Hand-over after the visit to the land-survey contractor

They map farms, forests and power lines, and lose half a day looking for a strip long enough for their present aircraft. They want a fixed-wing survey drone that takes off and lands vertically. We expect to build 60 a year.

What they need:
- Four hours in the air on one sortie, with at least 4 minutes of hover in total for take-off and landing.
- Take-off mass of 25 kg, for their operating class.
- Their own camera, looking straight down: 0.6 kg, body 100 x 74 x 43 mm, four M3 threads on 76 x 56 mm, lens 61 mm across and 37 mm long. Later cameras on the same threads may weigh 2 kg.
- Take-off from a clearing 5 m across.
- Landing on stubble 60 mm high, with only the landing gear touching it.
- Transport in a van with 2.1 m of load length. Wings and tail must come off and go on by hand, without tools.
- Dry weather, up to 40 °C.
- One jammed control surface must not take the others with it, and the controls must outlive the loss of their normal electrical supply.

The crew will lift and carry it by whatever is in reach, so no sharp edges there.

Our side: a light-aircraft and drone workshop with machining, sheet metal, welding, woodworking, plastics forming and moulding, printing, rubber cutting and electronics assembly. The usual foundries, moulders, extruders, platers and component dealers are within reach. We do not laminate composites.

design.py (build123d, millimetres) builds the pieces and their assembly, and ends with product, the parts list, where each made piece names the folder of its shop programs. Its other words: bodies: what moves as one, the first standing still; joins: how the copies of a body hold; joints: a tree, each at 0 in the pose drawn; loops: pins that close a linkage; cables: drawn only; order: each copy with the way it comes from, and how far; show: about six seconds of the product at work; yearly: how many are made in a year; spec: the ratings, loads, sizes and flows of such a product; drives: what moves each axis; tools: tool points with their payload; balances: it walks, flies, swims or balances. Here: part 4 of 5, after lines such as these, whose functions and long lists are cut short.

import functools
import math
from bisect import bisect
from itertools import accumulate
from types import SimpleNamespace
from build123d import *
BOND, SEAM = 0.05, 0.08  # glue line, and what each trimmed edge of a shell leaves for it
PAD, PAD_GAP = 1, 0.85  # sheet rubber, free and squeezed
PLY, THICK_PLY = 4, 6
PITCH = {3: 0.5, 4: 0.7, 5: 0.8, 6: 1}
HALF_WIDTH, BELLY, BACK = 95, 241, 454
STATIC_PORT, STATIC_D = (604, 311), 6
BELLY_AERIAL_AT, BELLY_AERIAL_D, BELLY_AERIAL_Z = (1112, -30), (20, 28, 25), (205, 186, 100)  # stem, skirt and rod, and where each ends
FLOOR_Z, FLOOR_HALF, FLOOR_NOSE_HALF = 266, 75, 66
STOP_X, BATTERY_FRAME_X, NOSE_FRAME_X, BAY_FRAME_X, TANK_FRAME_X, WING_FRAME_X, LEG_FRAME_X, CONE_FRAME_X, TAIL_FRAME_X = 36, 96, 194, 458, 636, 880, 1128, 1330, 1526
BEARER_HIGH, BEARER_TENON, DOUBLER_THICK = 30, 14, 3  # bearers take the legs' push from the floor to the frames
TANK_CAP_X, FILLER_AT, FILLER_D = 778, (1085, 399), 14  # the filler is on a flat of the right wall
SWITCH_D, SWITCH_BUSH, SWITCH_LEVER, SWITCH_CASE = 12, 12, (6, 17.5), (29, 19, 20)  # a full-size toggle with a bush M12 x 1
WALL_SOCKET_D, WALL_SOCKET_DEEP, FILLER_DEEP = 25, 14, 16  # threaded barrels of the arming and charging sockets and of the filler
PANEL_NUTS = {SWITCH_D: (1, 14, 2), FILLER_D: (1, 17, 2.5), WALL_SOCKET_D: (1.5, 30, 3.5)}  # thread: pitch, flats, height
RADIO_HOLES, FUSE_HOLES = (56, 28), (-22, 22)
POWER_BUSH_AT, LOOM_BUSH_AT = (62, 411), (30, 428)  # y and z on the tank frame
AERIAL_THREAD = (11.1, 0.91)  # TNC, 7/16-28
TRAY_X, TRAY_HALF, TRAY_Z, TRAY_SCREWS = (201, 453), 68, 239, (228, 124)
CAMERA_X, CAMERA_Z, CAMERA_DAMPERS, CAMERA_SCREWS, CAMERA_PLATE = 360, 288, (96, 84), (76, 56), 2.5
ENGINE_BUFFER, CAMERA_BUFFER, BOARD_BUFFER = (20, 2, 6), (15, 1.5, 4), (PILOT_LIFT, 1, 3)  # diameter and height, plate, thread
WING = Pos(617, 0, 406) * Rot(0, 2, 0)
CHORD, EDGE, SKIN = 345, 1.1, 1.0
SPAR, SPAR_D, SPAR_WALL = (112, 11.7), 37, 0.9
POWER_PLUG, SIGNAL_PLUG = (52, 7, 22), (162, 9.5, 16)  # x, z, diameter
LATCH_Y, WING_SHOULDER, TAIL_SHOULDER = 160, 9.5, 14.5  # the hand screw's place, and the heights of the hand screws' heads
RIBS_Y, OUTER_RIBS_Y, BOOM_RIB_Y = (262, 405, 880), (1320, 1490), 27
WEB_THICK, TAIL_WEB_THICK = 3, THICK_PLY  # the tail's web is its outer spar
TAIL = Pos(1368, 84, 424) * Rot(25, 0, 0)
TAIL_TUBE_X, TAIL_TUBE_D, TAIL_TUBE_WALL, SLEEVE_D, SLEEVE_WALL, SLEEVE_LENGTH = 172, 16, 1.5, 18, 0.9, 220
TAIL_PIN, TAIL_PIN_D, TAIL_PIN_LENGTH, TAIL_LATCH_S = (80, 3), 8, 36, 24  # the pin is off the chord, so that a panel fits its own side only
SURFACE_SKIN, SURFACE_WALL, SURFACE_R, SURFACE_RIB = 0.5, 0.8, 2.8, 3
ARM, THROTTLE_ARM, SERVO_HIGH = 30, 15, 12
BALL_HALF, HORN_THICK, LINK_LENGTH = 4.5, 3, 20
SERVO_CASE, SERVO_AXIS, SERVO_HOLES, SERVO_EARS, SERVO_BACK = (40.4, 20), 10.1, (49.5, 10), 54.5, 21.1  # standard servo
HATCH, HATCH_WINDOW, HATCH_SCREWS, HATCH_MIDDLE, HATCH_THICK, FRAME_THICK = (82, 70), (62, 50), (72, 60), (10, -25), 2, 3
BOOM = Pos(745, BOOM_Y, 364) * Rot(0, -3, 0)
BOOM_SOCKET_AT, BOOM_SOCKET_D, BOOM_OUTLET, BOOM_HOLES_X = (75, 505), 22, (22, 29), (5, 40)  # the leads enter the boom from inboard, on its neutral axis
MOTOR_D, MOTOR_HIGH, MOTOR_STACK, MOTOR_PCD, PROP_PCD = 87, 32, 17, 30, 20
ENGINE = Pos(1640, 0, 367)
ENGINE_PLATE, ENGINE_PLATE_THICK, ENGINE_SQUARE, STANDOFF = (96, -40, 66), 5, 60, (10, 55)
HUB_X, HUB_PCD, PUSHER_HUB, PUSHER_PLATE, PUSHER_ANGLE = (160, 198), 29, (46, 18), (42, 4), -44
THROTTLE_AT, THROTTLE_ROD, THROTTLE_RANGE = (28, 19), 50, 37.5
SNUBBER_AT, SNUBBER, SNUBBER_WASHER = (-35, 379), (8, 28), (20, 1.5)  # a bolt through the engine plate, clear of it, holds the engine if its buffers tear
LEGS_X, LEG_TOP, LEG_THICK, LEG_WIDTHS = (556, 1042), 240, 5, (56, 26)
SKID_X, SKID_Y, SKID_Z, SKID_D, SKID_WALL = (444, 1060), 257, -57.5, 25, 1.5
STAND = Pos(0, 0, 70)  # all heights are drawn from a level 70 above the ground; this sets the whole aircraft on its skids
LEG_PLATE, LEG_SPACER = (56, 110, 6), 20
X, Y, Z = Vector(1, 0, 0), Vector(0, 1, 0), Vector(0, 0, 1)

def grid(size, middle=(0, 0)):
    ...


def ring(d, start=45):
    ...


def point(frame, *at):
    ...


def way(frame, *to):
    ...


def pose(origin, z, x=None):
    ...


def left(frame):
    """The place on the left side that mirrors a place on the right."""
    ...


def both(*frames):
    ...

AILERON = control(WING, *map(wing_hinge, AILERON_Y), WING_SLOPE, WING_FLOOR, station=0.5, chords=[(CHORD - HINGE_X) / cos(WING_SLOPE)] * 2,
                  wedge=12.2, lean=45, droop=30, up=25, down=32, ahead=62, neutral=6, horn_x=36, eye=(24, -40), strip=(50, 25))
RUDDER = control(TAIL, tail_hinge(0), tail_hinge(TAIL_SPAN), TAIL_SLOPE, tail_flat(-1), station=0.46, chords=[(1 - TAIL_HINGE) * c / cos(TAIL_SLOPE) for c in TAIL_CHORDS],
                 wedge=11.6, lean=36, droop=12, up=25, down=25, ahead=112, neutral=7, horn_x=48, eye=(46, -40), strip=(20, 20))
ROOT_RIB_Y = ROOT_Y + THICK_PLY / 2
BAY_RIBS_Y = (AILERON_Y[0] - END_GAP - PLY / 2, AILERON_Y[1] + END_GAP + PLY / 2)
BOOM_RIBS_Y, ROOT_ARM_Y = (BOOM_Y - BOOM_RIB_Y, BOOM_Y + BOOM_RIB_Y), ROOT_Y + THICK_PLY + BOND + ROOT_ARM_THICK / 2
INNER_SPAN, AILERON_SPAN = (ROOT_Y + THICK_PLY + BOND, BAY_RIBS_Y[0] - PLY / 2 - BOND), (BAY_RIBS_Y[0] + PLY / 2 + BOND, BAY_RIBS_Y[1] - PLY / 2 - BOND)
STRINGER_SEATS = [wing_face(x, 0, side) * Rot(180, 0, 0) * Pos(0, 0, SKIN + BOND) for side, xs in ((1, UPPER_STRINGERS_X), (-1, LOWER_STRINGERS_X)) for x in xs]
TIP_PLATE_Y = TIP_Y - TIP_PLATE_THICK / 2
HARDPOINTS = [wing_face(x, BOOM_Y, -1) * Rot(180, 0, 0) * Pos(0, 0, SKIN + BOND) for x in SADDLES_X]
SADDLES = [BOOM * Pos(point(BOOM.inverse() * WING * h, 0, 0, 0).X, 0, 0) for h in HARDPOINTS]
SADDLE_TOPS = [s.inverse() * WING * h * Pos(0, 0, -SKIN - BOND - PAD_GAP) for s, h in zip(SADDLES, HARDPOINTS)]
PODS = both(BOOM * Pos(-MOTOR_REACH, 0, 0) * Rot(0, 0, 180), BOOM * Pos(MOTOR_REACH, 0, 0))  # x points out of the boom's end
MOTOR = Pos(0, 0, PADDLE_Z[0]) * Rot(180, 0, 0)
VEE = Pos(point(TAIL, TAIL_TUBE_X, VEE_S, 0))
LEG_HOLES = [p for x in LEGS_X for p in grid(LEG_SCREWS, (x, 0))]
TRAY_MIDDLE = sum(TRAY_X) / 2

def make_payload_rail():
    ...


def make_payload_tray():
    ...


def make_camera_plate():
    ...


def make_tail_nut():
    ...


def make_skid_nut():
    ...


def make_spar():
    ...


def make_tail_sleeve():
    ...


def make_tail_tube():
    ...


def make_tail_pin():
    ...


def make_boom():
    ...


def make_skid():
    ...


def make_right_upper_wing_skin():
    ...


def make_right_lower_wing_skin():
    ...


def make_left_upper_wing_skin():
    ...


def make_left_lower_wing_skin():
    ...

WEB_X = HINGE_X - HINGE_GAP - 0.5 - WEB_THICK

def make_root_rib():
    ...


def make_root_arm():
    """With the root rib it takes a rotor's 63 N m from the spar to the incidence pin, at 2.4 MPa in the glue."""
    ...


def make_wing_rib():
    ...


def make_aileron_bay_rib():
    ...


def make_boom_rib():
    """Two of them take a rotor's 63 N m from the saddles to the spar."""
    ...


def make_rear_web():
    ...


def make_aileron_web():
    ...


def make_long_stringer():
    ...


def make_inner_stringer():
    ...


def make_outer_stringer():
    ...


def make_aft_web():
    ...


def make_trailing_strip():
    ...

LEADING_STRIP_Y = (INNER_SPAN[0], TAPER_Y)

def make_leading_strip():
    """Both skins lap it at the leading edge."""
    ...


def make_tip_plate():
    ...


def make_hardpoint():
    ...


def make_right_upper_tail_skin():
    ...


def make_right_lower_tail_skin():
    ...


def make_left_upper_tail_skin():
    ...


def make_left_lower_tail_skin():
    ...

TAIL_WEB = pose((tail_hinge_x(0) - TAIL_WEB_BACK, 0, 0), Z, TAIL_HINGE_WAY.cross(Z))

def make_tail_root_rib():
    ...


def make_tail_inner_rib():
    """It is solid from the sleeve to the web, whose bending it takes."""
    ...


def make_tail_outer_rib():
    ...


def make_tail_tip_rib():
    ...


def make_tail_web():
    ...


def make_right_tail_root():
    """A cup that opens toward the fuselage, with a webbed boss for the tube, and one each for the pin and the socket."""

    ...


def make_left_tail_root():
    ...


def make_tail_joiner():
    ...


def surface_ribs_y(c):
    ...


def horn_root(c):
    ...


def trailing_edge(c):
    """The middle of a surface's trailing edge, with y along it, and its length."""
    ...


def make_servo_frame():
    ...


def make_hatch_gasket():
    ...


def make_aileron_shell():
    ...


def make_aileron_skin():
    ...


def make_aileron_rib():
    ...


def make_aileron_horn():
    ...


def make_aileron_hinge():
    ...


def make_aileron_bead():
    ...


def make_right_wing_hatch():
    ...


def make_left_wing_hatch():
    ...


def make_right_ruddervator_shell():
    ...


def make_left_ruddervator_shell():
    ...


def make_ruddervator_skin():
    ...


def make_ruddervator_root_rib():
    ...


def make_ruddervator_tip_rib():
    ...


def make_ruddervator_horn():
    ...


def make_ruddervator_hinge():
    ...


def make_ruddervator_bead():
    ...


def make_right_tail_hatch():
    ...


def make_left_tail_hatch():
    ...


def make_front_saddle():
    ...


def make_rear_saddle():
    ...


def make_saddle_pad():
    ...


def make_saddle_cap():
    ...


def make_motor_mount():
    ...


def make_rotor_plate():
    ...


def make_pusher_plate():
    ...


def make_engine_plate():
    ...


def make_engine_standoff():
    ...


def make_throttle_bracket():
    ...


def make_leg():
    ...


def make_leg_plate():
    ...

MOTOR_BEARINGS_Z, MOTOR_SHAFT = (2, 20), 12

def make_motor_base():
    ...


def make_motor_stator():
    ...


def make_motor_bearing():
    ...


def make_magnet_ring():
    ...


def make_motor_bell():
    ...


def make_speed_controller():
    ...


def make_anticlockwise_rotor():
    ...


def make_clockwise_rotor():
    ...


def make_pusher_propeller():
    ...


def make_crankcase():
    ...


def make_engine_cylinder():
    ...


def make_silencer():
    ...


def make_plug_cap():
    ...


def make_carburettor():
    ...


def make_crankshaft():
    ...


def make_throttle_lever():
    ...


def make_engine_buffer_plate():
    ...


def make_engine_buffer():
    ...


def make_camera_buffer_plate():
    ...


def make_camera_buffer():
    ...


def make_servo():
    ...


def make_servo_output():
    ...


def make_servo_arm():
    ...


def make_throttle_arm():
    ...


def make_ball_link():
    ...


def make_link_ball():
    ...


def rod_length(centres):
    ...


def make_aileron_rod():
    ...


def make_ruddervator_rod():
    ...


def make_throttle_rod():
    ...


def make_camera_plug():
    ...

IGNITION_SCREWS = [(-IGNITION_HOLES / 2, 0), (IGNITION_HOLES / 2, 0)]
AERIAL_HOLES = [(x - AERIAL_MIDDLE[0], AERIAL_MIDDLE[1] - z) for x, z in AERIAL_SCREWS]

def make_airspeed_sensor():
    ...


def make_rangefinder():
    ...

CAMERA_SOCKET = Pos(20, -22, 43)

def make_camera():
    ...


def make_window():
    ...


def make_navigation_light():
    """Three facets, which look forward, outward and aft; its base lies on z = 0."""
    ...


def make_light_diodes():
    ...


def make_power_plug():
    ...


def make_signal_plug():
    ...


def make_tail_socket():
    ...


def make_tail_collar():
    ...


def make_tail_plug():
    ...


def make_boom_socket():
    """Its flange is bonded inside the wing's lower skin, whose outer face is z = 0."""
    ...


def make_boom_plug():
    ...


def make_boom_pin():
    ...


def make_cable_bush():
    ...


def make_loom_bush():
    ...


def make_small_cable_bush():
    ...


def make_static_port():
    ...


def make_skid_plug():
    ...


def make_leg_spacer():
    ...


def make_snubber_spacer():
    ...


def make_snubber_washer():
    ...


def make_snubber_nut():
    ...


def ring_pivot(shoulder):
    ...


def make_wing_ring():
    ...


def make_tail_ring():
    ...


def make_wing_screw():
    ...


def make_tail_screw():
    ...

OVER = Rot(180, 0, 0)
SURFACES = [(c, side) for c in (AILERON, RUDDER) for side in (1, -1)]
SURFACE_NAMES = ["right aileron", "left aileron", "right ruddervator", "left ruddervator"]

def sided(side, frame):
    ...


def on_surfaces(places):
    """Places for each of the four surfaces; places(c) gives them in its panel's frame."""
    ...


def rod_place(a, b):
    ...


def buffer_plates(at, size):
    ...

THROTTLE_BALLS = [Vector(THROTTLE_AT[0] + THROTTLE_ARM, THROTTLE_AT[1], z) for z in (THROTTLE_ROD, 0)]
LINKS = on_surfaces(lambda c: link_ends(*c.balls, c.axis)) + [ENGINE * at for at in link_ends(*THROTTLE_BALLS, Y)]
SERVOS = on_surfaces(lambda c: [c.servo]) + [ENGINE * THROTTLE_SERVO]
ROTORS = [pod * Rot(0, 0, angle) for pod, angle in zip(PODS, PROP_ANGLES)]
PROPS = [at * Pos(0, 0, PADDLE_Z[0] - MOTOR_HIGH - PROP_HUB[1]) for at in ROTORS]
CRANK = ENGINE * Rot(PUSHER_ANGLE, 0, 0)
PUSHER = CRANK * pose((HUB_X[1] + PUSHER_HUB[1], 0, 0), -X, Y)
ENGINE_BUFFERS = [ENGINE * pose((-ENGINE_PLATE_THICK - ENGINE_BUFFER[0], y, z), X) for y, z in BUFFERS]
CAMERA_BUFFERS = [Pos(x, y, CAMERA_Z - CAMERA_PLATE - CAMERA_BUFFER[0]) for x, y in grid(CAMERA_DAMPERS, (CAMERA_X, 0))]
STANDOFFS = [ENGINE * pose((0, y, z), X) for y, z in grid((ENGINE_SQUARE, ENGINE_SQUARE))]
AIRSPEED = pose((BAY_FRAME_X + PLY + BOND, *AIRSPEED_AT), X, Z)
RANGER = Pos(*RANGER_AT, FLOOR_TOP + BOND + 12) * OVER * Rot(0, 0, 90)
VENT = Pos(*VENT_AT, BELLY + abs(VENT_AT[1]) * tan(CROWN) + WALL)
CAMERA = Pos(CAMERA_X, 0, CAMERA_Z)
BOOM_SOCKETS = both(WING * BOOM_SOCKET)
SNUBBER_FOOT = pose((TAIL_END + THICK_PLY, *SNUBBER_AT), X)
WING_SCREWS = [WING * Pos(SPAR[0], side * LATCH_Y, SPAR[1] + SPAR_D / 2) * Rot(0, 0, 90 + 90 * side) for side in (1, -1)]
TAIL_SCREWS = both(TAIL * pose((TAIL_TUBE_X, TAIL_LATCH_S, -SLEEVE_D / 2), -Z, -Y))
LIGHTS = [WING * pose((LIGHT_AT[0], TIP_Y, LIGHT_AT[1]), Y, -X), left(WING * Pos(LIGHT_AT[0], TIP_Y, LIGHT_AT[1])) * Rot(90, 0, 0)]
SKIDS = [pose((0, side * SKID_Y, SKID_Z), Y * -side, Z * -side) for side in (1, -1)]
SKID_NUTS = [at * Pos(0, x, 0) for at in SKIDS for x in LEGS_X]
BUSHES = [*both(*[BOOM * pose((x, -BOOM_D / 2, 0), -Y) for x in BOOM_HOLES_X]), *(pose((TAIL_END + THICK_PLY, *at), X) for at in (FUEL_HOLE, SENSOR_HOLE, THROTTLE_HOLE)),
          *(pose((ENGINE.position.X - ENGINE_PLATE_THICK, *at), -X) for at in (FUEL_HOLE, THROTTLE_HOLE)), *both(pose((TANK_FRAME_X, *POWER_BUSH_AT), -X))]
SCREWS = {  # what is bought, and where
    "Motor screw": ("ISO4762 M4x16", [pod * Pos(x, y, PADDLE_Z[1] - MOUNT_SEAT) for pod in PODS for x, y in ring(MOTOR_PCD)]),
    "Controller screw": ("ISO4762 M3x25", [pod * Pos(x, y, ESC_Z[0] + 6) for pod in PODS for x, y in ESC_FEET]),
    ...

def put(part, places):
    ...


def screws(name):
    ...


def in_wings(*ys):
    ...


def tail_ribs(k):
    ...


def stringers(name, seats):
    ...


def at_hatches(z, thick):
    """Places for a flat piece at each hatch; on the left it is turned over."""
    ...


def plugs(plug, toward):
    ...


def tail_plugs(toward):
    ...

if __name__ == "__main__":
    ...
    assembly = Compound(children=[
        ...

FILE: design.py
        STAND * pose((STATIC_PORT[0], -HALF_WIDTH, STATIC_PORT[1]), -Y) * make_static_port(),  # Static port-1
        *put(make_cable_bush(), BUSHES),  # Cable bush
        *put(make_loom_bush(), both(pose((TANK_FRAME_X, *LOOM_BUSH_AT), -X))),  # Loom bush
        STAND * VENT * make_small_cable_bush(),  # Small cable bush-1
        STAND * AIRSPEED * make_airspeed_sensor(),  # Airspeed sensor-1
        STAND * RANGER * make_rangefinder(),  # Rangefinder-1
        *put(make_payload_rail(), both(Pos(TRAY_MIDDLE, TRAY_SCREWS[1] / 2, FLOOR_Z - BOND))),  # Payload rail
        STAND * Pos(TRAY_MIDDLE, 0, TRAY_Z) * make_payload_tray(),  # Payload tray-1
        STAND * Pos(CAMERA_X, 0, TRAY_Z + 1.2) * make_window(),  # Window-1
        *put(make_camera_buffer(), CAMERA_BUFFERS),  # Camera buffer
        *put(make_camera_buffer_plate(), [p for at in CAMERA_BUFFERS for p in buffer_plates(at, CAMERA_BUFFER)]),  # Camera buffer plate
        STAND * CAMERA * make_camera_plate(),  # Camera plate-1
        STAND * CAMERA * make_camera(),  # Camera-1
        STAND * CAMERA * CAMERA_SOCKET * make_camera_plug(),  # Camera plug-1
        *put(make_leg_plate(), [Pos(x, 0, LEG_TOP + LEG_SPACER) for x in LEGS_X]),  # Leg plate
        *put(make_leg_spacer(), [Pos(x, y, LEG_TOP) for x, y in LEG_HOLES]),  # Leg spacer
        *put(make_leg(), [Pos(x, 0, 0) for x in LEGS_X]),  # Leg
        *put(make_skid(), SKIDS),  # Skid
        *put(make_skid_nut(), SKID_NUTS),  # Skid nut
        *put(make_skid_plug(), both(pose((SKID_X[0], SKID_Y, SKID_Z), -X), pose((SKID_X[1], SKID_Y, SKID_Z), X))),  # Skid plug
        STAND * WING * make_right_upper_wing_skin(),  # Right upper wing skin-1
        STAND * WING * make_right_lower_wing_skin(),  # Right lower wing skin-1
        STAND * WING * make_left_upper_wing_skin(),  # Left upper wing skin-1
        STAND * WING * make_left_lower_wing_skin(),  # Left lower wing skin-1
        *put(make_spar(), [WING * Pos(SPAR[0], 0, SPAR[1]) * Rot(0, 0, turn) for turn in (0, 180)]),  # Spar
        *put(make_root_rib(), in_wings(ROOT_RIB_Y)),  # Root rib
        *put(make_root_arm(), in_wings(ROOT_ARM_Y)),  # Root arm
        *put(make_wing_rib(), in_wings(*RIBS_Y, *OUTER_RIBS_Y)),  # Wing rib
        *put(make_boom_rib(), in_wings(*BOOM_RIBS_Y)),  # Boom rib
        *put(make_aileron_bay_rib(), in_wings(*BAY_RIBS_Y)),  # Aileron bay rib
        *put(make_rear_web(), [WING * Pos(WEB_X, 0, 0), WING * Pos(WEB_X + WEB_THICK, 0, 0) * Rot(0, 0, 180)]),  # Rear web

        *put(make_aileron_web(), [WING * Pos(WEB_X, 0, 0), WING * Pos(WEB_X + WEB_THICK, 0, 0) * Rot(0, 0, 180)]),  # Aileron web
        *put(make_long_stringer(), stringers("long", STRINGER_SEATS[:-1])),  # Long stringer
        *put(make_inner_stringer(), stringers("inner", STRINGER_SEATS[-1:])),  # Inner stringer
        *put(make_outer_stringer(), stringers("outer", STRINGER_SEATS[-1:])),  # Outer stringer
        *put(make_aft_web(), in_wings(sum(INNER_SPAN) / 2)),  # Aft web
        *put(make_trailing_strip(), in_wings(sum(INNER_SPAN) / 2)),  # Trailing strip
        *put(make_leading_strip(), in_wings(sum(LEADING_STRIP_Y) / 2)),  # Leading strip
        *put(make_boom_socket(), BOOM_SOCKETS),  # Boom socket
        *put(make_boom_plug(), BOOM_SOCKETS),  # Boom plug
        *put(make_hardpoint(), both(*[WING * at for at in HARDPOINTS])),  # Hardpoint
        *put(make_tip_plate(), in_wings(TIP_PLATE_Y)),  # Tip plate
        *put(make_navigation_light(), LIGHTS),  # Navigation light
        *put(make_light_diodes(), LIGHTS),  # Light diodes
        *put(make_power_plug(), plugs(POWER_PLUG, -Y)),  # Power plug
        *put(make_signal_plug(), plugs(SIGNAL_PLUG, -Y)),  # Signal plug
        *put(make_wing_screw(), WING_SCREWS),  # Wing screw
        *put(make_wing_ring(), [at * ring_pivot(WING_SHOULDER) * Rot(raised, 0, 0) for at, raised in zip(WING_SCREWS, (0, 30))]),  # Wing ring
        *put(make_aileron_shell(), both(WING * AILERON.surface)),  # Aileron shell
        *put(make_aileron_skin(), both(WING * AILERON.surface)),  # Aileron skin
        *put(make_aileron_rib(), both(*[WING * AILERON.surface * Pos(0, y, 0) for y in surface_ribs_y(AILERON)])),  # Aileron rib
        *put(make_aileron_horn(), both(WING * AILERON.drooped)),  # Aileron horn
        *put(make_aileron_hinge(), both(WING * AILERON.top)),  # Aileron hinge
        *put(make_aileron_bead(), both(WING * AILERON.surface * trailing_edge(AILERON)[0])),  # Aileron bead
        STAND * WING * AILERON.hatch * make_right_wing_hatch(),  # Right wing hatch-1
        STAND * left(WING * AILERON.hatch) * make_left_wing_hatch(),  # Left wing hatch-1
        STAND * VEE * make_tail_joiner(),  # Tail joiner-1
        *put(make_tail_tube(), [TAIL * Pos(TAIL_TUBE_X, 0, 0) * Rot(0, 180, 0), left(TAIL * Pos(TAIL_TUBE_X, 0, 0)) * OVER]),  # Tail tube
        *put(make_tail_nut(), both(TAIL * Pos(TAIL_TUBE_X, TAIL_LATCH_S, 0) * Rot(0, 0, 90))),  # Tail nut
        *put(make_tail_pin(), [TAIL * Pos(TAIL_PIN[0], 0, TAIL_PIN[1]), left(TAIL * Pos(TAIL_PIN[0], 0, TAIL_PIN[1])) * OVER]),  # Tail pin
        *put(make_tail_socket(), tail_plugs(Y)),  # Tail socket
        *put(make_tail_collar(), tail_plugs(Y)),  # Tail collar
        *put(make_tail_plug(), tail_plugs(-Y)),  # Tail plug
        STAND * TAIL * make_right_tail_root(),  # Right tail root-1
        STAND * left(TAIL) * make_left_tail_root(),  # Left tail root-1
        STAND * TAIL * make_right_upper_tail_skin(),  # Right upper tail skin-1
        STAND * TAIL * make_right_lower_tail_skin(),  # Right lower tail skin-1
        STAND * left(TAIL) * make_left_upper_tail_skin(),  # Left upper tail skin-1
        STAND * left(TAIL) * make_left_lower_tail_skin(),  # Left lower tail skin-1
        *put(make_tail_sleeve(), [TAIL * Pos(TAIL_TUBE_X, 0, 0) * Rot(0, 180, 0), left(TAIL * Pos(TAIL_TUBE_X, 0, 0)) * OVER]),  # Tail sleeve
        *put(make_tail_root_rib(), tail_ribs(0)),  # Tail root rib
        *put(make_tail_inner_rib(), tail_ribs(1)),  # Tail inner rib
        *put(make_tail_outer_rib(), tail_ribs(2)),  # Tail outer rib
        *put(make_tail_tip_rib(), tail_ribs(3)),  # Tail tip rib
        *put(make_tail_web(), [TAIL * TAIL_WEB, left(TAIL * TAIL_WEB) * OVER]),  # Tail web
        *put(make_tail_screw(), TAIL_SCREWS),  # Tail screw
        *put(make_tail_ring(), [at * ring_pivot(TAIL_SHOULDER) for at in TAIL_SCREWS]),  # Tail ring
        STAND * TAIL * RUDDER.surface * make_right_ruddervator_shell(),  # Right ruddervator shell-1
        STAND * left(TAIL * RUDDER.surface) * make_left_ruddervator_shell(),  # Left ruddervator shell-1
        *put(make_ruddervator_skin(), [TAIL * RUDDER.surface, left(TAIL * RUDDER.surface) * Pos(0, 0, -SURFACE_SKIN) * OVER]),  # Ruddervator skin
        *put(make_ruddervator_root_rib(), both(TAIL * RUDDER.surface * Pos(0, surface_ribs_y(RUDDER)[0], 0))),  # Ruddervator root rib
        *put(make_ruddervator_tip_rib(), both(TAIL * RUDDER.surface * Pos(0, surface_ribs_y(RUDDER)[1], 0))),  # Ruddervator tip rib
        *put(make_ruddervator_horn(), both(TAIL * RUDDER.drooped)),  # Ruddervator horn
        *put(make_ruddervator_bead(), both(TAIL * RUDDER.surface * trailing_edge(RUDDER)[0])),  # Ruddervator bead
        *put(make_ruddervator_hinge(), both(TAIL * RUDDER.top * Pos(0, (0.5 - RUDDER.station) * (RUDDER.ends[1] - RUDDER.ends[0]).length, 0))),  # Ruddervator hinge
        STAND * TAIL * RUDDER.hatch * make_right_tail_hatch(),  # Right tail hatch-1
        STAND * left(TAIL * RUDDER.hatch) * make_left_tail_hatch(),  # Left tail hatch-1
        *put(make_servo_frame(), at_hatches(SKIN + BOND, FRAME_THICK)),  # Servo frame
        *put(make_hatch_gasket(), at_hatches(-PAD, PAD)),  # Hatch gasket
        *put(make_servo(), SERVOS),  # Servo
        *put(make_servo_output(), SERVOS),  # Servo output
        *put(make_servo_arm(), on_surfaces(lambda c: [c.arm])),  # Servo arm
        STAND * SERVOS[4] * Rot(0, 0, 180) * make_throttle_arm(),  # Throttle arm-1
        *put(make_ball_link(), LINKS),  # Ball link
        *put(make_link_ball(), LINKS),  # Link ball
        *put(make_aileron_rod(), both(WING * rod_place(*AILERON.balls))),  # Aileron rod
        *put(make_ruddervator_rod(), both(TAIL * rod_place(*RUDDER.balls))),  # Ruddervator rod
        STAND * ENGINE * rod_place(*THROTTLE_BALLS) * make_throttle_rod(),  # Throttle rod-1
        *put(make_boom(), [BOOM * Rot(0, 0, -90), left(BOOM) * OVER * Rot(0, 0, -90)]),  # Boom
        *put(make_boom_pin(), both(SADDLES[0] * Rot(90, 0, 0))),  # Boom pin
        *put(make_front_saddle(), both(SADDLES[0])),  # Front saddle
        *put(make_rear_saddle(), both(SADDLES[1])),  # Rear saddle
        *put(make_saddle_pad(), both(*[at * top * Pos(0, 0, PAD_GAP - PAD) for at, top in zip(SADDLES, SADDLE_TOPS)])),  # Saddle pad
        *put(make_saddle_cap(), both(*SADDLES)),  # Saddle cap
        *put(make_motor_mount(), PODS),  # Motor mount
        *put(make_speed_controller(), PODS),  # Speed controller
        *put(make_motor_base(), [pod * MOTOR for pod in PODS]),  # Motor base
        *put(make_motor_stator(), [pod * MOTOR for pod in PODS]),  # Motor stator
        *put(make_motor_bearing(), [pod * MOTOR * Pos(0, 0, z) for pod in PODS for z in MOTOR_BEARINGS_Z]),  # Motor bearing
        *put(make_motor_bell(), [at * MOTOR for at in ROTORS]),  # Motor bell
        *put(make_magnet_ring(), [at * MOTOR for at in ROTORS]),  # Magnet ring
        *put(make_anticlockwise_rotor(), [PROPS[0], PROPS[3]]),  # Anticlockwise rotor
        *put(make_clockwise_rotor(), [PROPS[1], PROPS[2]]),  # Clockwise rotor
        *put(make_rotor_plate(), [at * OVER for at in PROPS]),  # Rotor plate
        *put(make_engine_buffer(), ENGINE_BUFFERS),  # Engine buffer
        *put(make_engine_buffer_plate(), [p for at in ENGINE_BUFFERS for p in buffer_plates(at, ENGINE_BUFFER)]),  # Engine buffer plate
        STAND * SNUBBER_FOOT * Pos(0, 0, -THICK_PLY - DOUBLER_THICK - BOND) * make_snubber_nut(),  # Snubber nut-1
        STAND * SNUBBER_FOOT * make_snubber_spacer(),  # Snubber spacer-1
        STAND * SNUBBER_FOOT * Pos(0, 0, SNUBBER[1]) * make_snubber_washer(),  # Snubber washer-1
        STAND * ENGINE * make_engine_plate(),  # Engine plate-1
        *put(make_engine_standoff(), STANDOFFS),  # Engine standoff
        STAND * ENGINE * make_throttle_bracket(),  # Throttle bracket-1
        STAND * ENGINE * make_crankcase(),  # Crankcase-1
        STAND * ENGINE * make_engine_cylinder(),  # Engine cylinder-1
        STAND * ENGINE * make_silencer(),  # Silencer-1
        STAND * ENGINE * make_plug_cap(),  # Plug cap-1
        STAND * ENGINE * make_carburettor(),  # Carburettor-1
        STAND * ENGINE * pose((*THROTTLE_AT, 0), Y, X) * make_throttle_lever(),  # Throttle lever-1
        STAND * CRANK * make_crankshaft(),  # Crankshaft-1
        STAND * PUSHER * make_pusher_propeller(),  # Pusher propeller-1
        STAND * PUSHER * OVER * make_pusher_plate(),  # Pusher plate-1
        *screws("Motor screw"),  # Motor screw
        *screws("Controller screw"),  # Controller screw
        *screws("Rotor screw"),  # Rotor screw
        *screws("Mount bolt"),  # Mount bolt
        *screws("Mount nut"),  # Mount nut
        *screws("Front saddle screw"),  # Front saddle screw
        *screws("Rear saddle screw"),  # Rear saddle screw
        *screws("Tip screw"),  # Tip screw
        *screws("Light screw"),  # Light screw
        *screws("Hatch screw"),  # Hatch screw
        *screws("Servo screw"),  # Servo screw
        *screws("Throttle servo screw"),  # Throttle servo screw
        *screws("Link screw"),  # Link screw
        *screws("Rod nut"),  # Rod nut
        *screws("Bracket screw"),  # Bracket screw
        *screws("Engine screw"),  # Engine screw
        *screws("Firewall screw"),  # Firewall screw
        *screws("Plate screw"),  # Plate screw
        *screws("Pusher screw"),  # Pusher screw
        *screws("Joiner screw"),  # Joiner screw
        *screws("Tie screw"),  # Tie screw
        *screws("Snubber screw"),  # Snubber screw
        *screws("Leg screw"),  # Leg screw
        *screws("Skid screw"),  # Skid screw
        *screws("Cover screw"),  # Cover screw
        *screws("Belly screw"),  # Belly screw
        *screws("Ignition screw"),  # Ignition screw
        *screws("Aerial screw"),  # Aerial screw
        *screws("Panel screw"),  # Panel screw
        *screws("Autopilot screw"),  # Autopilot screw
        *screws("Power board screw"),  # Power board screw
        *screws("Tray screw"),  # Tray screw
        *screws("Post screw"),  # Post screw
        *screws("Camera plate screw"),  # Camera plate screw
        *screws("Camera screw"),  # Camera screw
    ])


# Pieces

YELLOW, GREY, BLACK = "#f3cb30 paint", "#7d848c paint", "#1d1e20 paint"  # two-part polyurethane, which keeps petrol off the plastics
ANODISED, DARK, STEEL, ALLOY = "black anodised", "black plastic", "stainless steel", "aluminium"
PLAIN, HARD, SHEET = "aluminium 6061-T6", "aluminium 7075-T6", "aluminium 5052-H32"
SIDES = ("Right", "Left")
SKINS = [f"{side} {level} {panel} skin" for side in SIDES for level in ("upper", "lower") for panel in ("wing", "tail")]

MADE = [  # material, finish, pieces
    ("PC", YELLOW, ["Left shell", "Right shell", *SKINS, "Aileron shell", "Aileron skin", "Right ruddervator shell", "Left ruddervator shell", "Ruddervator skin", "Aileron bead", "Ruddervator bead"]),
    ("PC", GREY, ["Long cover"]),
    ("PC", "white plastic", ["Nose seam strip", "Back seam strip", "Belly seam strip", "Leading strip"]),
    ("plywood", "plywood", ["Floor", "Battery stop", "Battery frame", "Nose frame", "Bay frame", "Tank frame", "Wing frame", "Leg frame", "Cone frame", "Tail frame", "Firewall doubler", "Front bearer", "Rear bearer",
                            "Hatch batten", "Belly batten", "Shoulder rib", "Root rib", "Wing rib", "Rear web", "Tail root rib", "Tail inner rib", "Tail outer rib"]),
    ("spruce", "spruce", ["Long stringer", "Inner stringer", "Outer stringer", "Aft web", "Trailing strip"]),
    ("plywood", YELLOW, ["Aileron bay rib", "Aileron web", "Aileron rib", "Tail tip rib", "Tail web", "Ruddervator root rib", "Ruddervator tip rib"]),
    ("plywood", BLACK, ["Firewall"]),
    ("PETG", YELLOW, ["Right tail root", "Left tail root"]),
    ("ASA", "#6b7076 plastic", ["Radome"]),
    ("ASA", DARK, ["Pitot fairing", "Payload tray", "Right wing hatch", "Left wing hatch", "Right tail hatch", "Left tail hatch"]),
    ("ABS", "#d5d2c8 plastic", ["Tip plate"]),
    ("fabric", "#f6e258 fabric", ["Aileron hinge"]),
    ("fabric", "#f3cb30 fabric", ["Ruddervator hinge"]),
    ("rubber EPDM", "black rubber", ["Hatch gasket", "Saddle pad"]),  # both are beddings and seal nothing: the slot for a servo's arm is open
    (PLAIN, ALLOY, ["Wing socket", "Incidence pin", "Tail sleeve", "Tail pin", "Tail joiner", "Joiner nut", "Tail nut", "Skid nut", "Hardpoint", "Boom rib", "Root arm", "Payload rail", "Firewall tie",
                    "Leg plate", "Camera plate", "Servo frame", "Engine standoff", "Pusher plate"]),
    (PLAIN, ANODISED, ["Skid", "Front saddle", "Rear saddle", "Saddle cap", "Motor mount", "Rotor plate", "Aileron horn", "Ruddervator horn", "Engine plate"]),
    (HARD, ALLOY, ["Wing joiner", "Spar", "Tail tube"]),
    (HARD, ANODISED, ["Boom", "Leg"]),
    (SHEET, ANODISED, ["Belly plate", "Throttle bracket"]),
    ("FR4", "green", ["Autopilot board", "Power board"]),
]


def tapped(d, places, along, depth, male=False, pitch=None):
    return [{"male": male, "d": d, "pitch": pitch or PITCH[d], "from": list(Vector(p)), "to": list(Vector(p) + along * depth)} for p in places]


def panel_thread(d, along=Z, length=None):
    """The thread of a barrel of this length, or else of its nut."""
    pitch, _, high = PANEL_NUTS[d]
    return tapped(d, [(0, 0)], along, length or high, bool(length), pitch)


def unit(name, finish, material, grams, **more):
    return {"bought": name, "finish": finish, "material": material, "grams": grams, **more}


LIFT_MOTOR = "brushless outrunner motor 8017, 150 KV, 12S, 43 A, 60 A peak, with two 6801 bearings"
PETROL_ENGINE = "two-stroke petrol motor 35 cc, 3 kW at 8500 rpm, with carburettor and silencer"
SERVO = "hobby servo standard 65 g, digital, 7.4 V, 3.2 N m"
LAMP = "navigation light, 9 LEDs, 7.4 V 3 W"
ROD_END = "ball link M3 with 7 mm ball"
BIG_BUFFER, SMALL_BUFFER = "rubber buffer mount 20 x 20 M6, NBR, two tapped holes", "rubber buffer mount 15 x 15 M4, 16 N/mm, two tapped holes"
TINY_BUFFER = "gel buffer mount 8 x 8 M3, stud and tapped hole"
WING_LATCH, TAIL_LATCH = (f"hand screw {size} with folding ring and locking patch" for size in ("M5 x 25", "M4 x 14"))
BELLY_AERIAL = "dipole aerial 900 MHz in a glass-fibre rod, with its base and TNC plug"
POWER_POLES, SIGNAL_POLES, TAIL_POLES = "4 poles 60 A and 4 for signals", "8 poles, 5 A", "3 poles, 5 A"
POWER_SOCKET, SIGNAL_SOCKET, TAIL_SOCKET = (f"keyed round socket, {poles}, floating 0.6 in a rubber collar" for poles in (POWER_POLES, SIGNAL_POLES, TAIL_POLES))
CARBON = "#2b2d30 plastic"

BOUGHT = {
    "Motor base": unit(LIFT_MOTOR, BLACK, PLAIN, 52, threads=tapped(4, ring(MOTOR_PCD), Z, 7)),
    "Motor stator": unit(LIFT_MOTOR, "copper", "electrical steel M270-35A", 182),
    "Motor bearing": unit(LIFT_MOTOR, STEEL, "bearing steel 100Cr6", 6),
    "Motor bell": unit(LIFT_MOTOR, BLACK, PLAIN, 48, threads=tapped(3, [(x, y, MOTOR_HIGH) for x, y in ring(PROP_PCD)], -Z, 6)),
    "Magnet ring": unit(LIFT_MOTOR, STEEL, "mild steel S235", 84),
    "Speed controller": unit("motor speed controller, 12S, 60 A, finned", BLACK, PLAIN, 135),
    "Anticlockwise rotor": unit("carbon propeller 26 x 8.5, anticlockwise", CARBON, "carbon fibre", 60),
    "Clockwise rotor": unit("carbon propeller 26 x 8.5, clockwise", CARBON, "carbon fibre", 60),
    "Pusher propeller": unit("carbon pusher propeller 21 x 10", CARBON, "carbon fibre", 110),
    "Crankcase": unit(PETROL_ENGINE, ALLOY, "aluminium A380", 250, threads=tapped(5, [(STANDOFF[1], y, z) for y, z in grid((ENGINE_SQUARE, ENGINE_SQUARE))], X, 11)),
    "Engine cylinder": unit(PETROL_ENGINE, ALLOY, "aluminium A380", 280),
    "Silencer": unit(PETROL_ENGINE, ALLOY, SHEET, 95),
    "Plug cap": unit(PETROL_ENGINE, STEEL, "stainless steel 304", 35),
    "Carburettor": unit(PETROL_ENGINE, "#8c8f92 paint", "aluminium A380", 105),
    "Throttle lever": unit(PETROL_ENGINE, STEEL, "mild steel S235", 6, threads=tapped(3, [(THROTTLE_ARM, 0, -BALL_HALF)], -Z, HORN_THICK)),
    "Crankshaft": unit(PETROL_ENGINE, "blackened steel", "alloy steel 42CrMo4", 235, threads=tapped(5, [(HUB_X[1], y, z) for y, z in ring(HUB_PCD)], -X, 11)),
    "Ignition unit": unit("capacitor discharge ignition unit 7.4 V 5 W", ALLOY, PLAIN, 120, threads=tapped(3, IGNITION_SCREWS, Z, 6)),
    "Engine buffer": unit(BIG_BUFFER, "black rubber", "rubber NBR", 5.6),
    "Engine buffer plate": unit(BIG_BUFFER, "zinc steel", "mild steel S235", 5.8, threads=tapped(6, [(0, 0)], Z, 6)),
    "Camera buffer": unit(SMALL_BUFFER, "black rubber", "rubber NR", 2.4),
    "Camera buffer plate": unit(SMALL_BUFFER, "zinc steel", "mild steel S235", 2.3, threads=tapped(4, [(0, 0)], Z, 4)),
    "Board buffer": unit(TINY_BUFFER, "blue rubber", "silicone", 0.3),
    "Board buffer stud": unit(TINY_BUFFER, "zinc steel", "mild steel S235", 0.7, threads=tapped(3, [(0, 0)], -Z, 6, True)),
    "Board buffer plate": unit(TINY_BUFFER, "zinc steel", "mild steel S235", 0.6, threads=tapped(3, [(0, 0)], Z, 3)),
    "Servo": unit(SERVO, DARK, "PA6-GF30", 63.8),
    "Servo output": unit(SERVO, STEEL, "steel C45", 1.2),
    "Servo arm": unit("servo arm, 25 teeth, 30 mm, with its screw", BLACK, PLAIN, 3, threads=tapped(3, [(ARM, 0, SERVO_BACK - BALL_HALF)], -Z, HORN_THICK)),
    "Throttle arm": unit("servo arm, 25 teeth, 15 mm, with its screw", BLACK, PLAIN, 2, threads=tapped(3, [(THROTTLE_ARM, 0, SERVO_BACK - BALL_HALF)], -Z, HORN_THICK)),
    "Ball link": unit(ROD_END, DARK, "PA6", 0.7, threads=tapped(3, [(LINK_LENGTH, 0)], -X, 12)),
    "Link ball": unit(ROD_END, "brass", "brass C360", 1.2),
    "Aileron rod": {"bought": f"ROD M3x{rod_length(AILERON.rod)}"},
    "Ruddervator rod": {"bought": f"ROD M3x{rod_length(RUDDER.rod)}"},
    "Throttle rod": {"bought": f"ROD M3x{rod_length(THROTTLE_ROD)}"},
    "Lift battery": unit("lithium polymer battery pack 6S 22.2 V 12 Ah 25C, with protection, thermistor and pull loop", "#2c4a8a plastic", "PVC", 1600),
    "System battery": unit("lithium-ion battery pack 6S 21.6 V 9 Ah, with protection and thermistor", "#2c4a8a plastic", "PVC", 900),
    "Lift plug": unit("keyed battery plug, 2 poles 160 A (300 A peak), 11 poles for charging, balancing and thermistor", DARK, "PA6-GF30", 36),
    "System plug": unit("keyed battery plug, 2 poles 15 A, 9 poles for balancing and thermistor", DARK, "PA6-GF30", 6),
    "Charge socket": unit("keyed round charging socket with cap, 33 poles, 7 A", DARK, "PA6-GF30", 20, threads=panel_thread(WALL_SOCKET_D, -Z, WALL_SOCKET_DEEP)),
    "Camera plug": unit("keyed round plug, 4 poles, 2 A", DARK, "PA6-GF30", 2),
    "Lift fuse": unit("MIDI fuse 58 V 150 A in its covered holder", DARK, "PA6-GF30", 40, threads=tapped(3, [(y, 0) for y in FUSE_HOLES], Z, 6)),
    "Battery pad": unit("self-adhesive foam pad 40 x 16 x 3", "black rubber", "foam", 0.3),
    "Battery wedge": unit("self-adhesive foam wedge 40 x 19 x 6", "black rubber", "foam", 0.5),
    "Cover seal": unit("self-adhesive strip of closed-cell foam 10 x 10 x 124, trimmed to an arch", "black rubber", "foam", 1),
    "Tank": unit("petrol tank 4 l, with screw cap, filling nipple, vent, pickup and level sender", "white plastic", "HDPE", 280),
    "Filler valve": unit("self-closing petrol filler valve for 3 mm hose", ALLOY, PLAIN, 8, threads=panel_thread(FILLER_D, -Z, FILLER_DEEP)),
    "Filler nut": unit("thin panel nut M14x1, hexagon 17, 2.5 thick", STEEL, "brass C360", 2.3, threads=panel_thread(FILLER_D)),
    "Fuel filter": unit("in-line fuel filter, 3 mm", ALLOY, PLAIN, 5),
    "Battery strap": unit("hook-and-loop strap 20 x 500", "black fabric", "fabric", 9),
    "Retaining strap": unit("webbing strap 20 x 300, with cam buckle", "black fabric", "fabric", 16),
    "Tank strap": unit("hook-and-loop strap 20 x 650", "black fabric", "fabric", 12),
    "Cover strap": unit("webbing strap 20 x 850, with buckle", "black fabric", "fabric", 22),
    "Radio": unit("data radio 900 MHz, 22 V 6 W, for two aerials", ALLOY, PLAIN, 80, threads=tapped(3, grid(RADIO_HOLES), Z, 6)),
    "Radio aerial": unit("dipole aerial 900 MHz on its base", DARK, "ABS", 25, threads=tapped(3, AERIAL_HOLES, Z, 6)),
    "Aerial socket": unit("TNC bulkhead socket", STEEL, "brass C360", 10, threads=tapped(AERIAL_THREAD[0], [(0, 0, -THICK_PLY)], -Z, THICK_PLY, True, AERIAL_THREAD[1])),
    "Belly aerial base": unit(BELLY_AERIAL, DARK, "ABS", 28, threads=tapped(6, [(0, 0, BELLY_AERIAL_Z[1] - FLOOR_Z)], Z, 10) + tapped(AERIAL_THREAD[0], [(0, 0)], -Z, 8, pitch=AERIAL_THREAD[1])),
    "Belly aerial": unit(BELLY_AERIAL, "#8e9088 plastic", "ABS", 20, threads=tapped(6, [(0, 0)], Z, 8, True)),
    "Satellite aerial": unit("RTK satellite receiver with patch aerial, 5 V 1 W", DARK, "ABS", 55),
    "Compass": unit("three-axis magnetometer sensor, 5 V", DARK, "ABS", 7),
    "Airspeed sensor": unit("differential pressure airspeed sensor, 5 V", DARK, "ABS", 9),
    "Rangefinder": unit("laser rangefinder 50 m, 5 V 0.7 W", DARK, "ABS", 16),
    "Camera": unit("survey camera 61 MP with 35 mm lens, 22 V 8 W", BLACK, PLAIN, 600, threads=tapped(3, grid(CAMERA_SCREWS), Z, 6)),
    "Window": unit("optical glass window 60 x 2", "clear", "glass", 14),
    "Pitot tube": unit("pitot probe 6 x 154", "#d9d9d4 paint", PLAIN, 10),
    "Navigation light": unit(LAMP, DARK, "PC", 18),
    "Light diodes": unit(LAMP, "#e8dfa0 plastic", "PC", 4),
    "Power socket": unit(POWER_SOCKET, DARK, "PA6-GF30", 14),
    "Power collar": unit(POWER_SOCKET, "black rubber", "rubber NBR", 1.2),
    "Power plug": unit(f"keyed round plug, {POWER_POLES}", DARK, "PA6-GF30", 14),
    "Signal socket": unit(SIGNAL_SOCKET, DARK, "PA6-GF30", 7),
    "Signal collar": unit(SIGNAL_SOCKET, "black rubber", "rubber NBR", 0.9),
    "Signal plug": unit(f"keyed round plug, {SIGNAL_POLES}", DARK, "PA6-GF30", 7),
    "Tail socket": unit(TAIL_SOCKET, DARK, "PA6-GF30", 2.5),
    "Tail collar": unit(TAIL_SOCKET, "black rubber", "rubber NBR", 0.6),
    "Tail plug": unit(f"keyed round plug, {TAIL_POLES}", DARK, "PA6-GF30", 2.5),
    "Boom socket": unit(f"keyed round flange socket, {POWER_POLES}", DARK, "PA6-GF30", 14, threads=tapped(BOOM_SOCKET_D, [(0, 0, 1)], Z, 8, True, 1)),
    "Boom plug": unit(f"keyed elbow plug with coupling ring, {POWER_POLES}", DARK, "PA6-GF30", 26, threads=tapped(BOOM_SOCKET_D, [(0, 0, 1)], Z, 8, pitch=1)),
    "Boom pin": unit("spring pin ISO8752 3 x 36", STEEL, "stainless spring steel 301", 1.3),
    "Arming plug": unit("arming switch: anti-spark loop plug in its socket, 60 V 160 A (300 A peak)", "red plastic", "PA6", 48, threads=panel_thread(WALL_SOCKET_D, -Z, WALL_SOCKET_DEEP)),
    "Socket nut": unit("hex lock nut M25x1.5, 30 across flats, 3.5 high", STEEL, "brass C360", 9.5, threads=panel_thread(WALL_SOCKET_D)),
    "Main switch": unit("locking toggle switch M12, 2 poles, 28 V 15 A", STEEL, "brass C360", 30, threads=panel_thread(SWITCH_D, Z, SWITCH_BUSH)),
    "Switch nut": unit("thin panel nut M12x1, hexagon 14, 2 thick", STEEL, "brass C360", 1.1, threads=panel_thread(SWITCH_D)),
    "Grommet": unit("rubber grommet 12 x 16 x 1", "black rubber", "rubber NBR", 1),
    "Cable bush": unit("rubber grommet sleeve 11 x 13 x 5", "black rubber", "rubber FKM", 0.4),
    "Loom bush": unit("rubber grommet sleeve 18 x 20 x 5", "black rubber", "rubber FKM", 0.8),
    "Small cable bush": unit("rubber grommet sleeve 6 x 8 x 3", "black rubber", "rubber NBR", 0.2),
    "Static port": unit("static port, 2 mm bore", "blackened steel", "stainless steel 304", 1),
    "Skid plug": unit("tube plug 25 x 1.5", DARK, "ABS", 3),
    "Leg spacer": unit("spacer 10 x 5.3 x 20", ALLOY, PLAIN, 3.1),
    "Board spacer": unit("spacer 6 x 3.2 x 6", "white plastic", "PA6", 0.14),
    "Tee nut": unit("tee nut M3", "zinc steel", "mild steel S235", 0.8, threads=tapped(3, [(0, 0, -1)], Z, 4.5)),
    "Snubber nut": unit("tee nut M5", "zinc steel", "mild steel S235", 2, threads=tapped(5, [(0, 0, -1)], Z, 9)),
    "Snubber spacer": unit("spacer 8 x 5.3 x 28", ALLOY, PLAIN, 2.1),
    "Snubber washer": unit("penny washer M5, 20 x 1.5", "zinc steel", "mild steel S235", 3.4),
    "Panel washer": unit("large washer ISO7093 M3, 9 x 0.8", "zinc steel", "mild steel S235", 0.35),
    "Frame washer": unit("large washer ISO7093 M4, 12 x 1", "zinc steel", "mild steel S235", 0.77),
    "Firewall washer": unit("large washer ISO7093 M6, 18 x 1.6", "zinc steel", "mild steel S235", 2.8),
    "Wing screw": unit(WING_LATCH, "blackened steel", "stainless steel 304", 7.5, threads=tapped(5, [(0, 0)], -Z, 25, True)),
    "Wing ring": unit(WING_LATCH, "blackened steel", "stainless steel 304", 3.6),
    "Tail screw": unit(TAIL_LATCH, "blackened steel", "stainless steel 304", 7, threads=tapped(4, [(0, 0)], -Z, 14, True)),
    "Tail ring": unit(TAIL_LATCH, "blackened steel", "stainless steel 304", 3.6),
}

PIECES = {name: {"folder": name.lower().replace(" ", "_"), "material": material, "finish": finish} for material, finish, names in MADE for name in names}
PIECES |= BOUGHT | {name: {"bought": size, "finish": "blackened steel"} for name, (size, _) in SCREWS.items()}  # each machine screw has a locking patch


def copies(name, *numbers):
    return [f"{name}-{k}" for k in numbers]


def run(name, count, k=0):
    """The k-th run of so many copies."""
    return copies(name, *range(k * count + 1, (k + 1) * count + 1))


def first(*names):
    return [f"{name}-1" for name in names]


# Axes

POD_NAMES = ["right front rotor", "right rear rotor", "left front rotor", "left rear rotor"]
POD_PROPS = ["Anticlockwise rotor-1", "Clockwise rotor-1", "Clockwise rotor-2", "Anticlockwise rotor-2"]
POD_TURNS = (1, -1, -1, 1)
LINKED = [*SURFACE_NAMES, "throttle"]
ARMS = [*run("Servo arm", 4), "Throttle arm-1"]
RODS = [*run("Aileron rod", 2), *run("Ruddervator rod", 2), "Throttle rod-1"]
STRIPS = [*run("Aileron hinge", 2), *run("Ruddervator hinge", 2)]
BEADS = [*run("Aileron bead", 2), *run("Ruddervator bead", 2)]
HATCHES = first("Right wing hatch", "Left wing hatch", "Right tail hatch", "Left tail hatch")
SURFACE_PARTS = [  # shell, skin, ribs, horn
    *([f"Aileron shell-{k + 1}", f"Aileron skin-{k + 1}", *run("Aileron rib", 2, k), f"Aileron horn-{k + 1}"] for k in range(2)),
    *([f"{SIDES[k]} ruddervator shell-1", *(f"Ruddervator {part}-{k + 1}" for part in ("skin", "root rib", "tip rib", "horn"))] for k in range(2)),
]

BODIES, JOINTS, LOOPS, DRIVES = {"airframe": first("Floor")}, [], [], []


def hinge(name, at, axis, on="airframe", **more):
    JOINTS.append({"name": name, "type": "hinge", "on": on, "moves": name, "at": list(at + STAND.position), "axis": list(axis), **more})


for k, name in enumerate(POD_NAMES):
    BODIES[name] = [f"Motor bell-{k + 1}", f"Magnet ring-{k + 1}", POD_PROPS[k], f"Rotor plate-{k + 1}", *run("Rotor screw", 4, k)]
    hinge(name, (PODS[k] * MOTOR).position, way(PODS[k], Z))
    DRIVES.append({"joint": name, "by": [f"Motor stator-{k + 1}", f"Magnet ring-{k + 1}"], "rated": 2.7, "peak": 3.5, "speed": 5500 * 6})

BODIES["pusher"] = [*first("Crankshaft", "Pusher propeller", "Pusher plate"), *run("Pusher screw", 4)]
hinge("pusher", point(ENGINE, HUB_X[0], 0, 0), X)
DRIVES.append({"joint": "pusher", "by": first("Crankcase", "Crankshaft"), "rated": 3, "peak": 3.6, "speed": 6500 * 6})

for k, name in enumerate(LINKED):
    arm_end, far_end = LINKS[2 * k], LINKS[2 * k + 1]
    if k < 4:
        c, side = SURFACES[k]
        top = sided(side, c.panel * c.top)
        axis, swing = way(top, Y), c.servo_range
        hinge(name, top.position, axis, range=c.range, flexes=STRIPS[k])
    else:
        axis, swing = Y, [-THROTTLE_RANGE, THROTTLE_RANGE]
        hinge(name, point(ENGINE, *THROTTLE_AT, 0), axis, range=[-THROTTLE_RANGE - 0.5, THROTTLE_RANGE + 0.5])
    BODIES[name] = [*([*SURFACE_PARTS[k], BEADS[k]] if k < 4 else first("Throttle lever")), f"Link ball-{2 * k + 2}", f"Link screw-{2 * k + 2}"]
    BODIES[f"{name} servo"] = [f"Servo output-{k + 1}", ARMS[k], f"Link ball-{2 * k + 1}", f"Link screw-{2 * k + 1}"]
    BODIES[f"{name} link"] = [RODS[k], *run("Ball link", 2, k), *run("Rod nut", 2, k)]
    hinge(f"{name} servo", SERVOS[k].position, axis, range=swing)
    hinge(f"{name} link", arm_end.position, axis, on=f"{name} servo")  # both ends are ball links that move in one plane
    LOOPS.append({"between": [f"{name} link", name], "at": list(far_end.position + STAND.position), "axis": list(axis)})
    DRIVES.append({"joint": f"{name} servo", "by": [f"Servo-{k + 1}", f"Servo output-{k + 1}"], "rated": 1, "peak": 3.2, "speed": 460})

# Joins

JOINS = []


def join(kind, pieces, others):
    JOINS.extend([a, b, kind] for a in pieces for b in others)


SHELLS, PACKS = first("Right shell", "Left shell"), [*run("Lift battery", 2), "System battery-1"]
TEES = {"battens": run("Tee nut", 2), "tank frame": copies("Tee nut", 3, 4, 5, 6), "floor": copies("Tee nut", 7, 8, 9, 10)}
FRAMES = first("Battery stop", "Battery frame", "Nose frame", "Bay frame", "Tank frame", "Wing frame", "Leg frame")
SEAMS = first("Nose seam strip", "Back seam strip", "Belly seam strip")
join("glue", SHELLS[:1], SHELLS[1:])
join("glue", SHELLS, [*FRAMES, *SEAMS, *first("Cone frame", "Tail frame", "Firewall", "Firewall doubler", "Radome", "Pitot fairing", "Cover seal")])
join("glue", SEAMS[1:2], first("Wing frame", "Leg frame", "Cone frame", "Tail frame"))
join("glue", SEAMS[2:], first("Tank frame", "Wing frame"))
join("glue", first("Floor"), [*FRAMES, *run("Front bearer", 2), *run("Rear bearer", 2), *run("Leg plate", 2), *run("Payload rail", 2), *first("Rangefinder", "Aerial socket"), *TEES["floor"]])
join("glue", run("Front bearer", 2), first("Bay frame", "Tank frame"))
join("glue", run("Rear bearer", 2), first("Wing frame", "Leg frame"))
join("glue", first("Tank frame"), TEES["tank frame"])
join("glue", first("Battery stop"), run("Battery pad", 2))
join("glue", first("Battery frame"), copies("Battery pad", 3))
for pack, wedges in zip(PACKS, ((1, 3, 4), (2, 3, 5), (6,))):
    join("glue", [pack], copies("Battery wedge", *wedges))
join("glue", first("Firewall doubler"), [*run("Firewall tie", 2), *first("Firewall", "Snubber nut")])
for a, b in (("Radome", "Satellite aerial"), ("Pitot fairing", "Pitot tube"), ("Payload tray", "Window"), ("Left shell", "Static port"), ("Bay frame", "Airspeed sensor"), ("Leg frame", "Compass"),
             ("Tail frame", "Tail joiner")):
    join("glue", first(a), first(b))
join("press", first("Firewall"), copies("Cable bush", 5, 6, 7))
join("press", first("Engine plate"), copies("Cable bush", 8, 9))
join("press", first("Tank frame"), [*copies("Cable bush", 10, 11), *run("Loom bush", 2)])
join("press", first("Fuel filter"), copies("Cable bush", 5))
join("snap", first("Grommet"), first("Belly plate"))
join("press", SHELLS[1:], first("Small cable bush"))
for pack, plug in zip([*PACKS, "Camera-1"], [*run("Lift plug", 2), *first("System plug", "Camera plug")]):
    join("press", [pack], [plug])  # held by its sprung contacts
join("tie", run("Battery strap", 2), PACKS)  # straps close by hook and loop, or by a buckle
join("tie", first("Retaining strap"), PACKS)  # its sewn ends are caught behind the nose frame's slots
join("tie", run("Tank strap", 2), first("Tank"))
join("tie", first("Cover strap"), [*SHELLS, "Long cover-1"])
join("glue", first("Wing joiner"), ["Wing socket-1", *run("Joiner nut", 2)])


def wing_ribs(k):
    """One wing's ribs, from the root outward."""
    plain, bay = run("Wing rib", 5, k), run("Aileron bay rib", 2, k)
    return [f"Root rib-{k + 1}", *plain[:2], *run("Boom rib", 2, k), plain[2], bay[0], *plain[3:], bay[1]]


def wing_stringers(k):
    """One wing's upper and lower stringers."""
    long = run("Long stringer", 5, k)
    return long[:3], [*long[3:], f"Inner stringer-{k + 1}", f"Outer stringer-{k + 1}"]


def tail_rib_names(k):
    return [f"Tail {part} rib-{k + 1}" for part in ("root", "inner", "outer", "tip")]


def skins(k, panel):
    return first(f"{SIDES[k]} upper {panel} skin", f"{SIDES[k]} lower {panel} skin")

for k in range(2):
    own = lambda *names: [f"{name}-{k + 1}" for name in names]
    wing, tail, root = skins(k, "wing"), skins(k, "tail"), first(f"{SIDES[k]} tail root")
    join("glue", [SHELLS[k]], [*own("Shoulder rib", "Hatch batten", "Belly batten"), *root])
    join("glue", own("Shoulder rib"), [*own("Power collar", "Signal collar"), *first("Wing socket", "Incidence pin")])
    join("glue", wing_ribs(k), [*own("Spar"), *wing])
    join("glue", own("Root rib"), own("Root arm", "Power plug", "Signal plug"))
    join("glue", own("Root arm"), [*own("Spar"), *wing])
    join("glue", own("Rear web"), [*wing, *wing_ribs(k)[1:6]])
    join("glue", own("Aileron web"), [*wing, *wing_ribs(k)[7:9]])
    join("glue", own("Leading strip", "Aft web", "Trailing strip"), wing)
    for skin, strips in zip(wing, wing_stringers(k)):
        join("glue", [skin], strips)
    join("glue", run("Long stringer", 5, k), wing_ribs(k)[1:])
    join("glue", own("Inner stringer"), wing_ribs(k)[1:8])
    join("glue", own("Outer stringer"), wing_ribs(k)[8:])
    join("glue", run("Hardpoint", 2, k), [wing[1], *run("Boom rib", 2, k)])
    join("glue", wing[:1], [wing[1], STRIPS[k]])
    join("glue", wing[1:], own("Servo frame", "Tip plate", "Boom socket"))
    join("glue", own("Tail tube"), [*own("Tail nut"), "Tail joiner-1"])
    join("glue", root, own("Tail pin", "Tail tube", "Tail collar"))
    join("glue", own("Tail root rib"), own("Tail plug"))
    join("glue", own("Tail sleeve"), tail_rib_names(k)[:2])
    join("glue", tail_rib_names(k), [*own("Tail web"), *tail])
    join("glue", own("Tail web"), tail)
    join("glue", tail[:1], [tail[1], STRIPS[k + 2]])
    join("glue", tail[1:], [f"Servo frame-{k + 3}"])
    join("glue", own("Skid"), [*run("Skid plug", 2, k), *run("Skid nut", 2, k)])
    for panel in ("Wing", "Tail"):
        join("press", own(f"{panel} screw"), own(f"{panel} ring"))  # it folds stiffly, by hand
    join("glue", own("Hatch batten"), [TEES["battens"][k]])
    join("glue", own("Boom"), run("Motor mount", 2, k))
    join("press", own("Boom"), [*run("Cable bush", 2, k), *own("Boom pin")])
for k, (shell, skin, *inside) in enumerate(SURFACE_PARTS):
    join("glue", [shell, skin], inside)
    join("glue", [skin], [shell, STRIPS[k], BEADS[k]])
for k, arm in enumerate(ARMS):
    join("press", [arm], [f"Servo output-{k + 1}"])  # a spline of 25 teeth and a screw carry the torque

# Order of assembly


def step(names, toward=None, travel=60):
    return {"put": names} if toward is None else {"put": names, "from": list(toward), "travel": travel}


def each(names, toward, travel=60):
    return [step([name], toward, travel) for name in names]


def built(name, steps, toward=None, travel=60, **more):
    return [{"group": name, "steps": steps}, step(["@" + name], toward, travel) | more]


def tied(names):
    return [{"put": [name], "in_place": "tied"} for name in names]


def driven(name, count=None, k=0, travel=None):
    """Steps that drive the k-th run of a kind of screw or nut, those of one direction together."""
    size, places = SCREWS[name]
    count, ways = count or len(places), {}
    for i in range(k * count, (k + 1) * count):
        ways.setdefault(tuple(round(v, 6) for v in way(places[i], Z)), []).append(f"{name}-{i + 1}")
    return [step(names, toward, travel or float((size + "x5").split("x")[1]) + 6) for toward, names in ways.items()]


def along(names, *moves):
    return {"put": names, "path": [list(move) for move in moves]}


def buffers(name, count, toward):
    return [step([f"{name}-{k + 1}", *run(f"{name} plate", 2, k)], toward, 30) for k in range(count)]


def linkage(k):
    """A rod with its two ends, screwed to the servo's arm and to the horn."""
    ends = [step([f"Ball link-{i + 1}", f"Link ball-{i + 1}"], -way(LINKS[i], X), 20) for i in (2 * k, 2 * k + 1)]
    way_in = {"toward": way(LINKS[2 * k], Z), "travel": 12} if k < 4 else {"path": [[0, 1, 0], [0, 0, 90]]}
    return [*built(f"{LINKED[k]} rod", [step([RODS[k]]), *driven("Rod nut", 2, k, 20), *ends], **way_in), *driven("Link screw", 2, k)]


def servo_steps(k, toward):
    return built(f"{LINKED[k]} servo", [step([f"Servo-{k + 1}", f"Servo output-{k + 1}"]), step([ARMS[k]], way(SERVOS[k], Z), 20)], toward, 60)


def surface_steps(k):
    """A control surface with its hinge, servo and rod."""
    c, side = SURFACES[k]
    shell, skin, *ribs, lever = SURFACE_PARTS[k]
    up, floor = way(sided(side, c.panel * c.surface), Z), sided(side, c.panel * c.hatch)
    arm = (horn_root(c) - Vector(c.eye)).normalized()
    surface = [step([shell]), step(ribs, up, 30), step([lever], way(sided(side, c.panel * c.drooped), arm.X, 0, arm.Y), 60), step([skin], up, 20),
               step([BEADS[k]], way(sided(side, c.panel * c.surface), X), 20)]
    hatch = [step([HATCHES[k]]), *servo_steps(k, way(sided(side, c.panel * c.link), Z)), *driven("Servo screw", 4, k)]
    return [step([f"Hatch gasket-{k + 1}"], -way(floor, Z), 20), *built(f"{SURFACE_NAMES[k]} hatch", hatch, -way(floor, Z), 40), *driven("Hatch screw", 4, k),
            *built(SURFACE_NAMES[k], surface, way(sided(side, c.panel * c.surface), X), 150), step([STRIPS[k]], way(sided(side, c.panel * c.top), Z), 30), *linkage(k)]
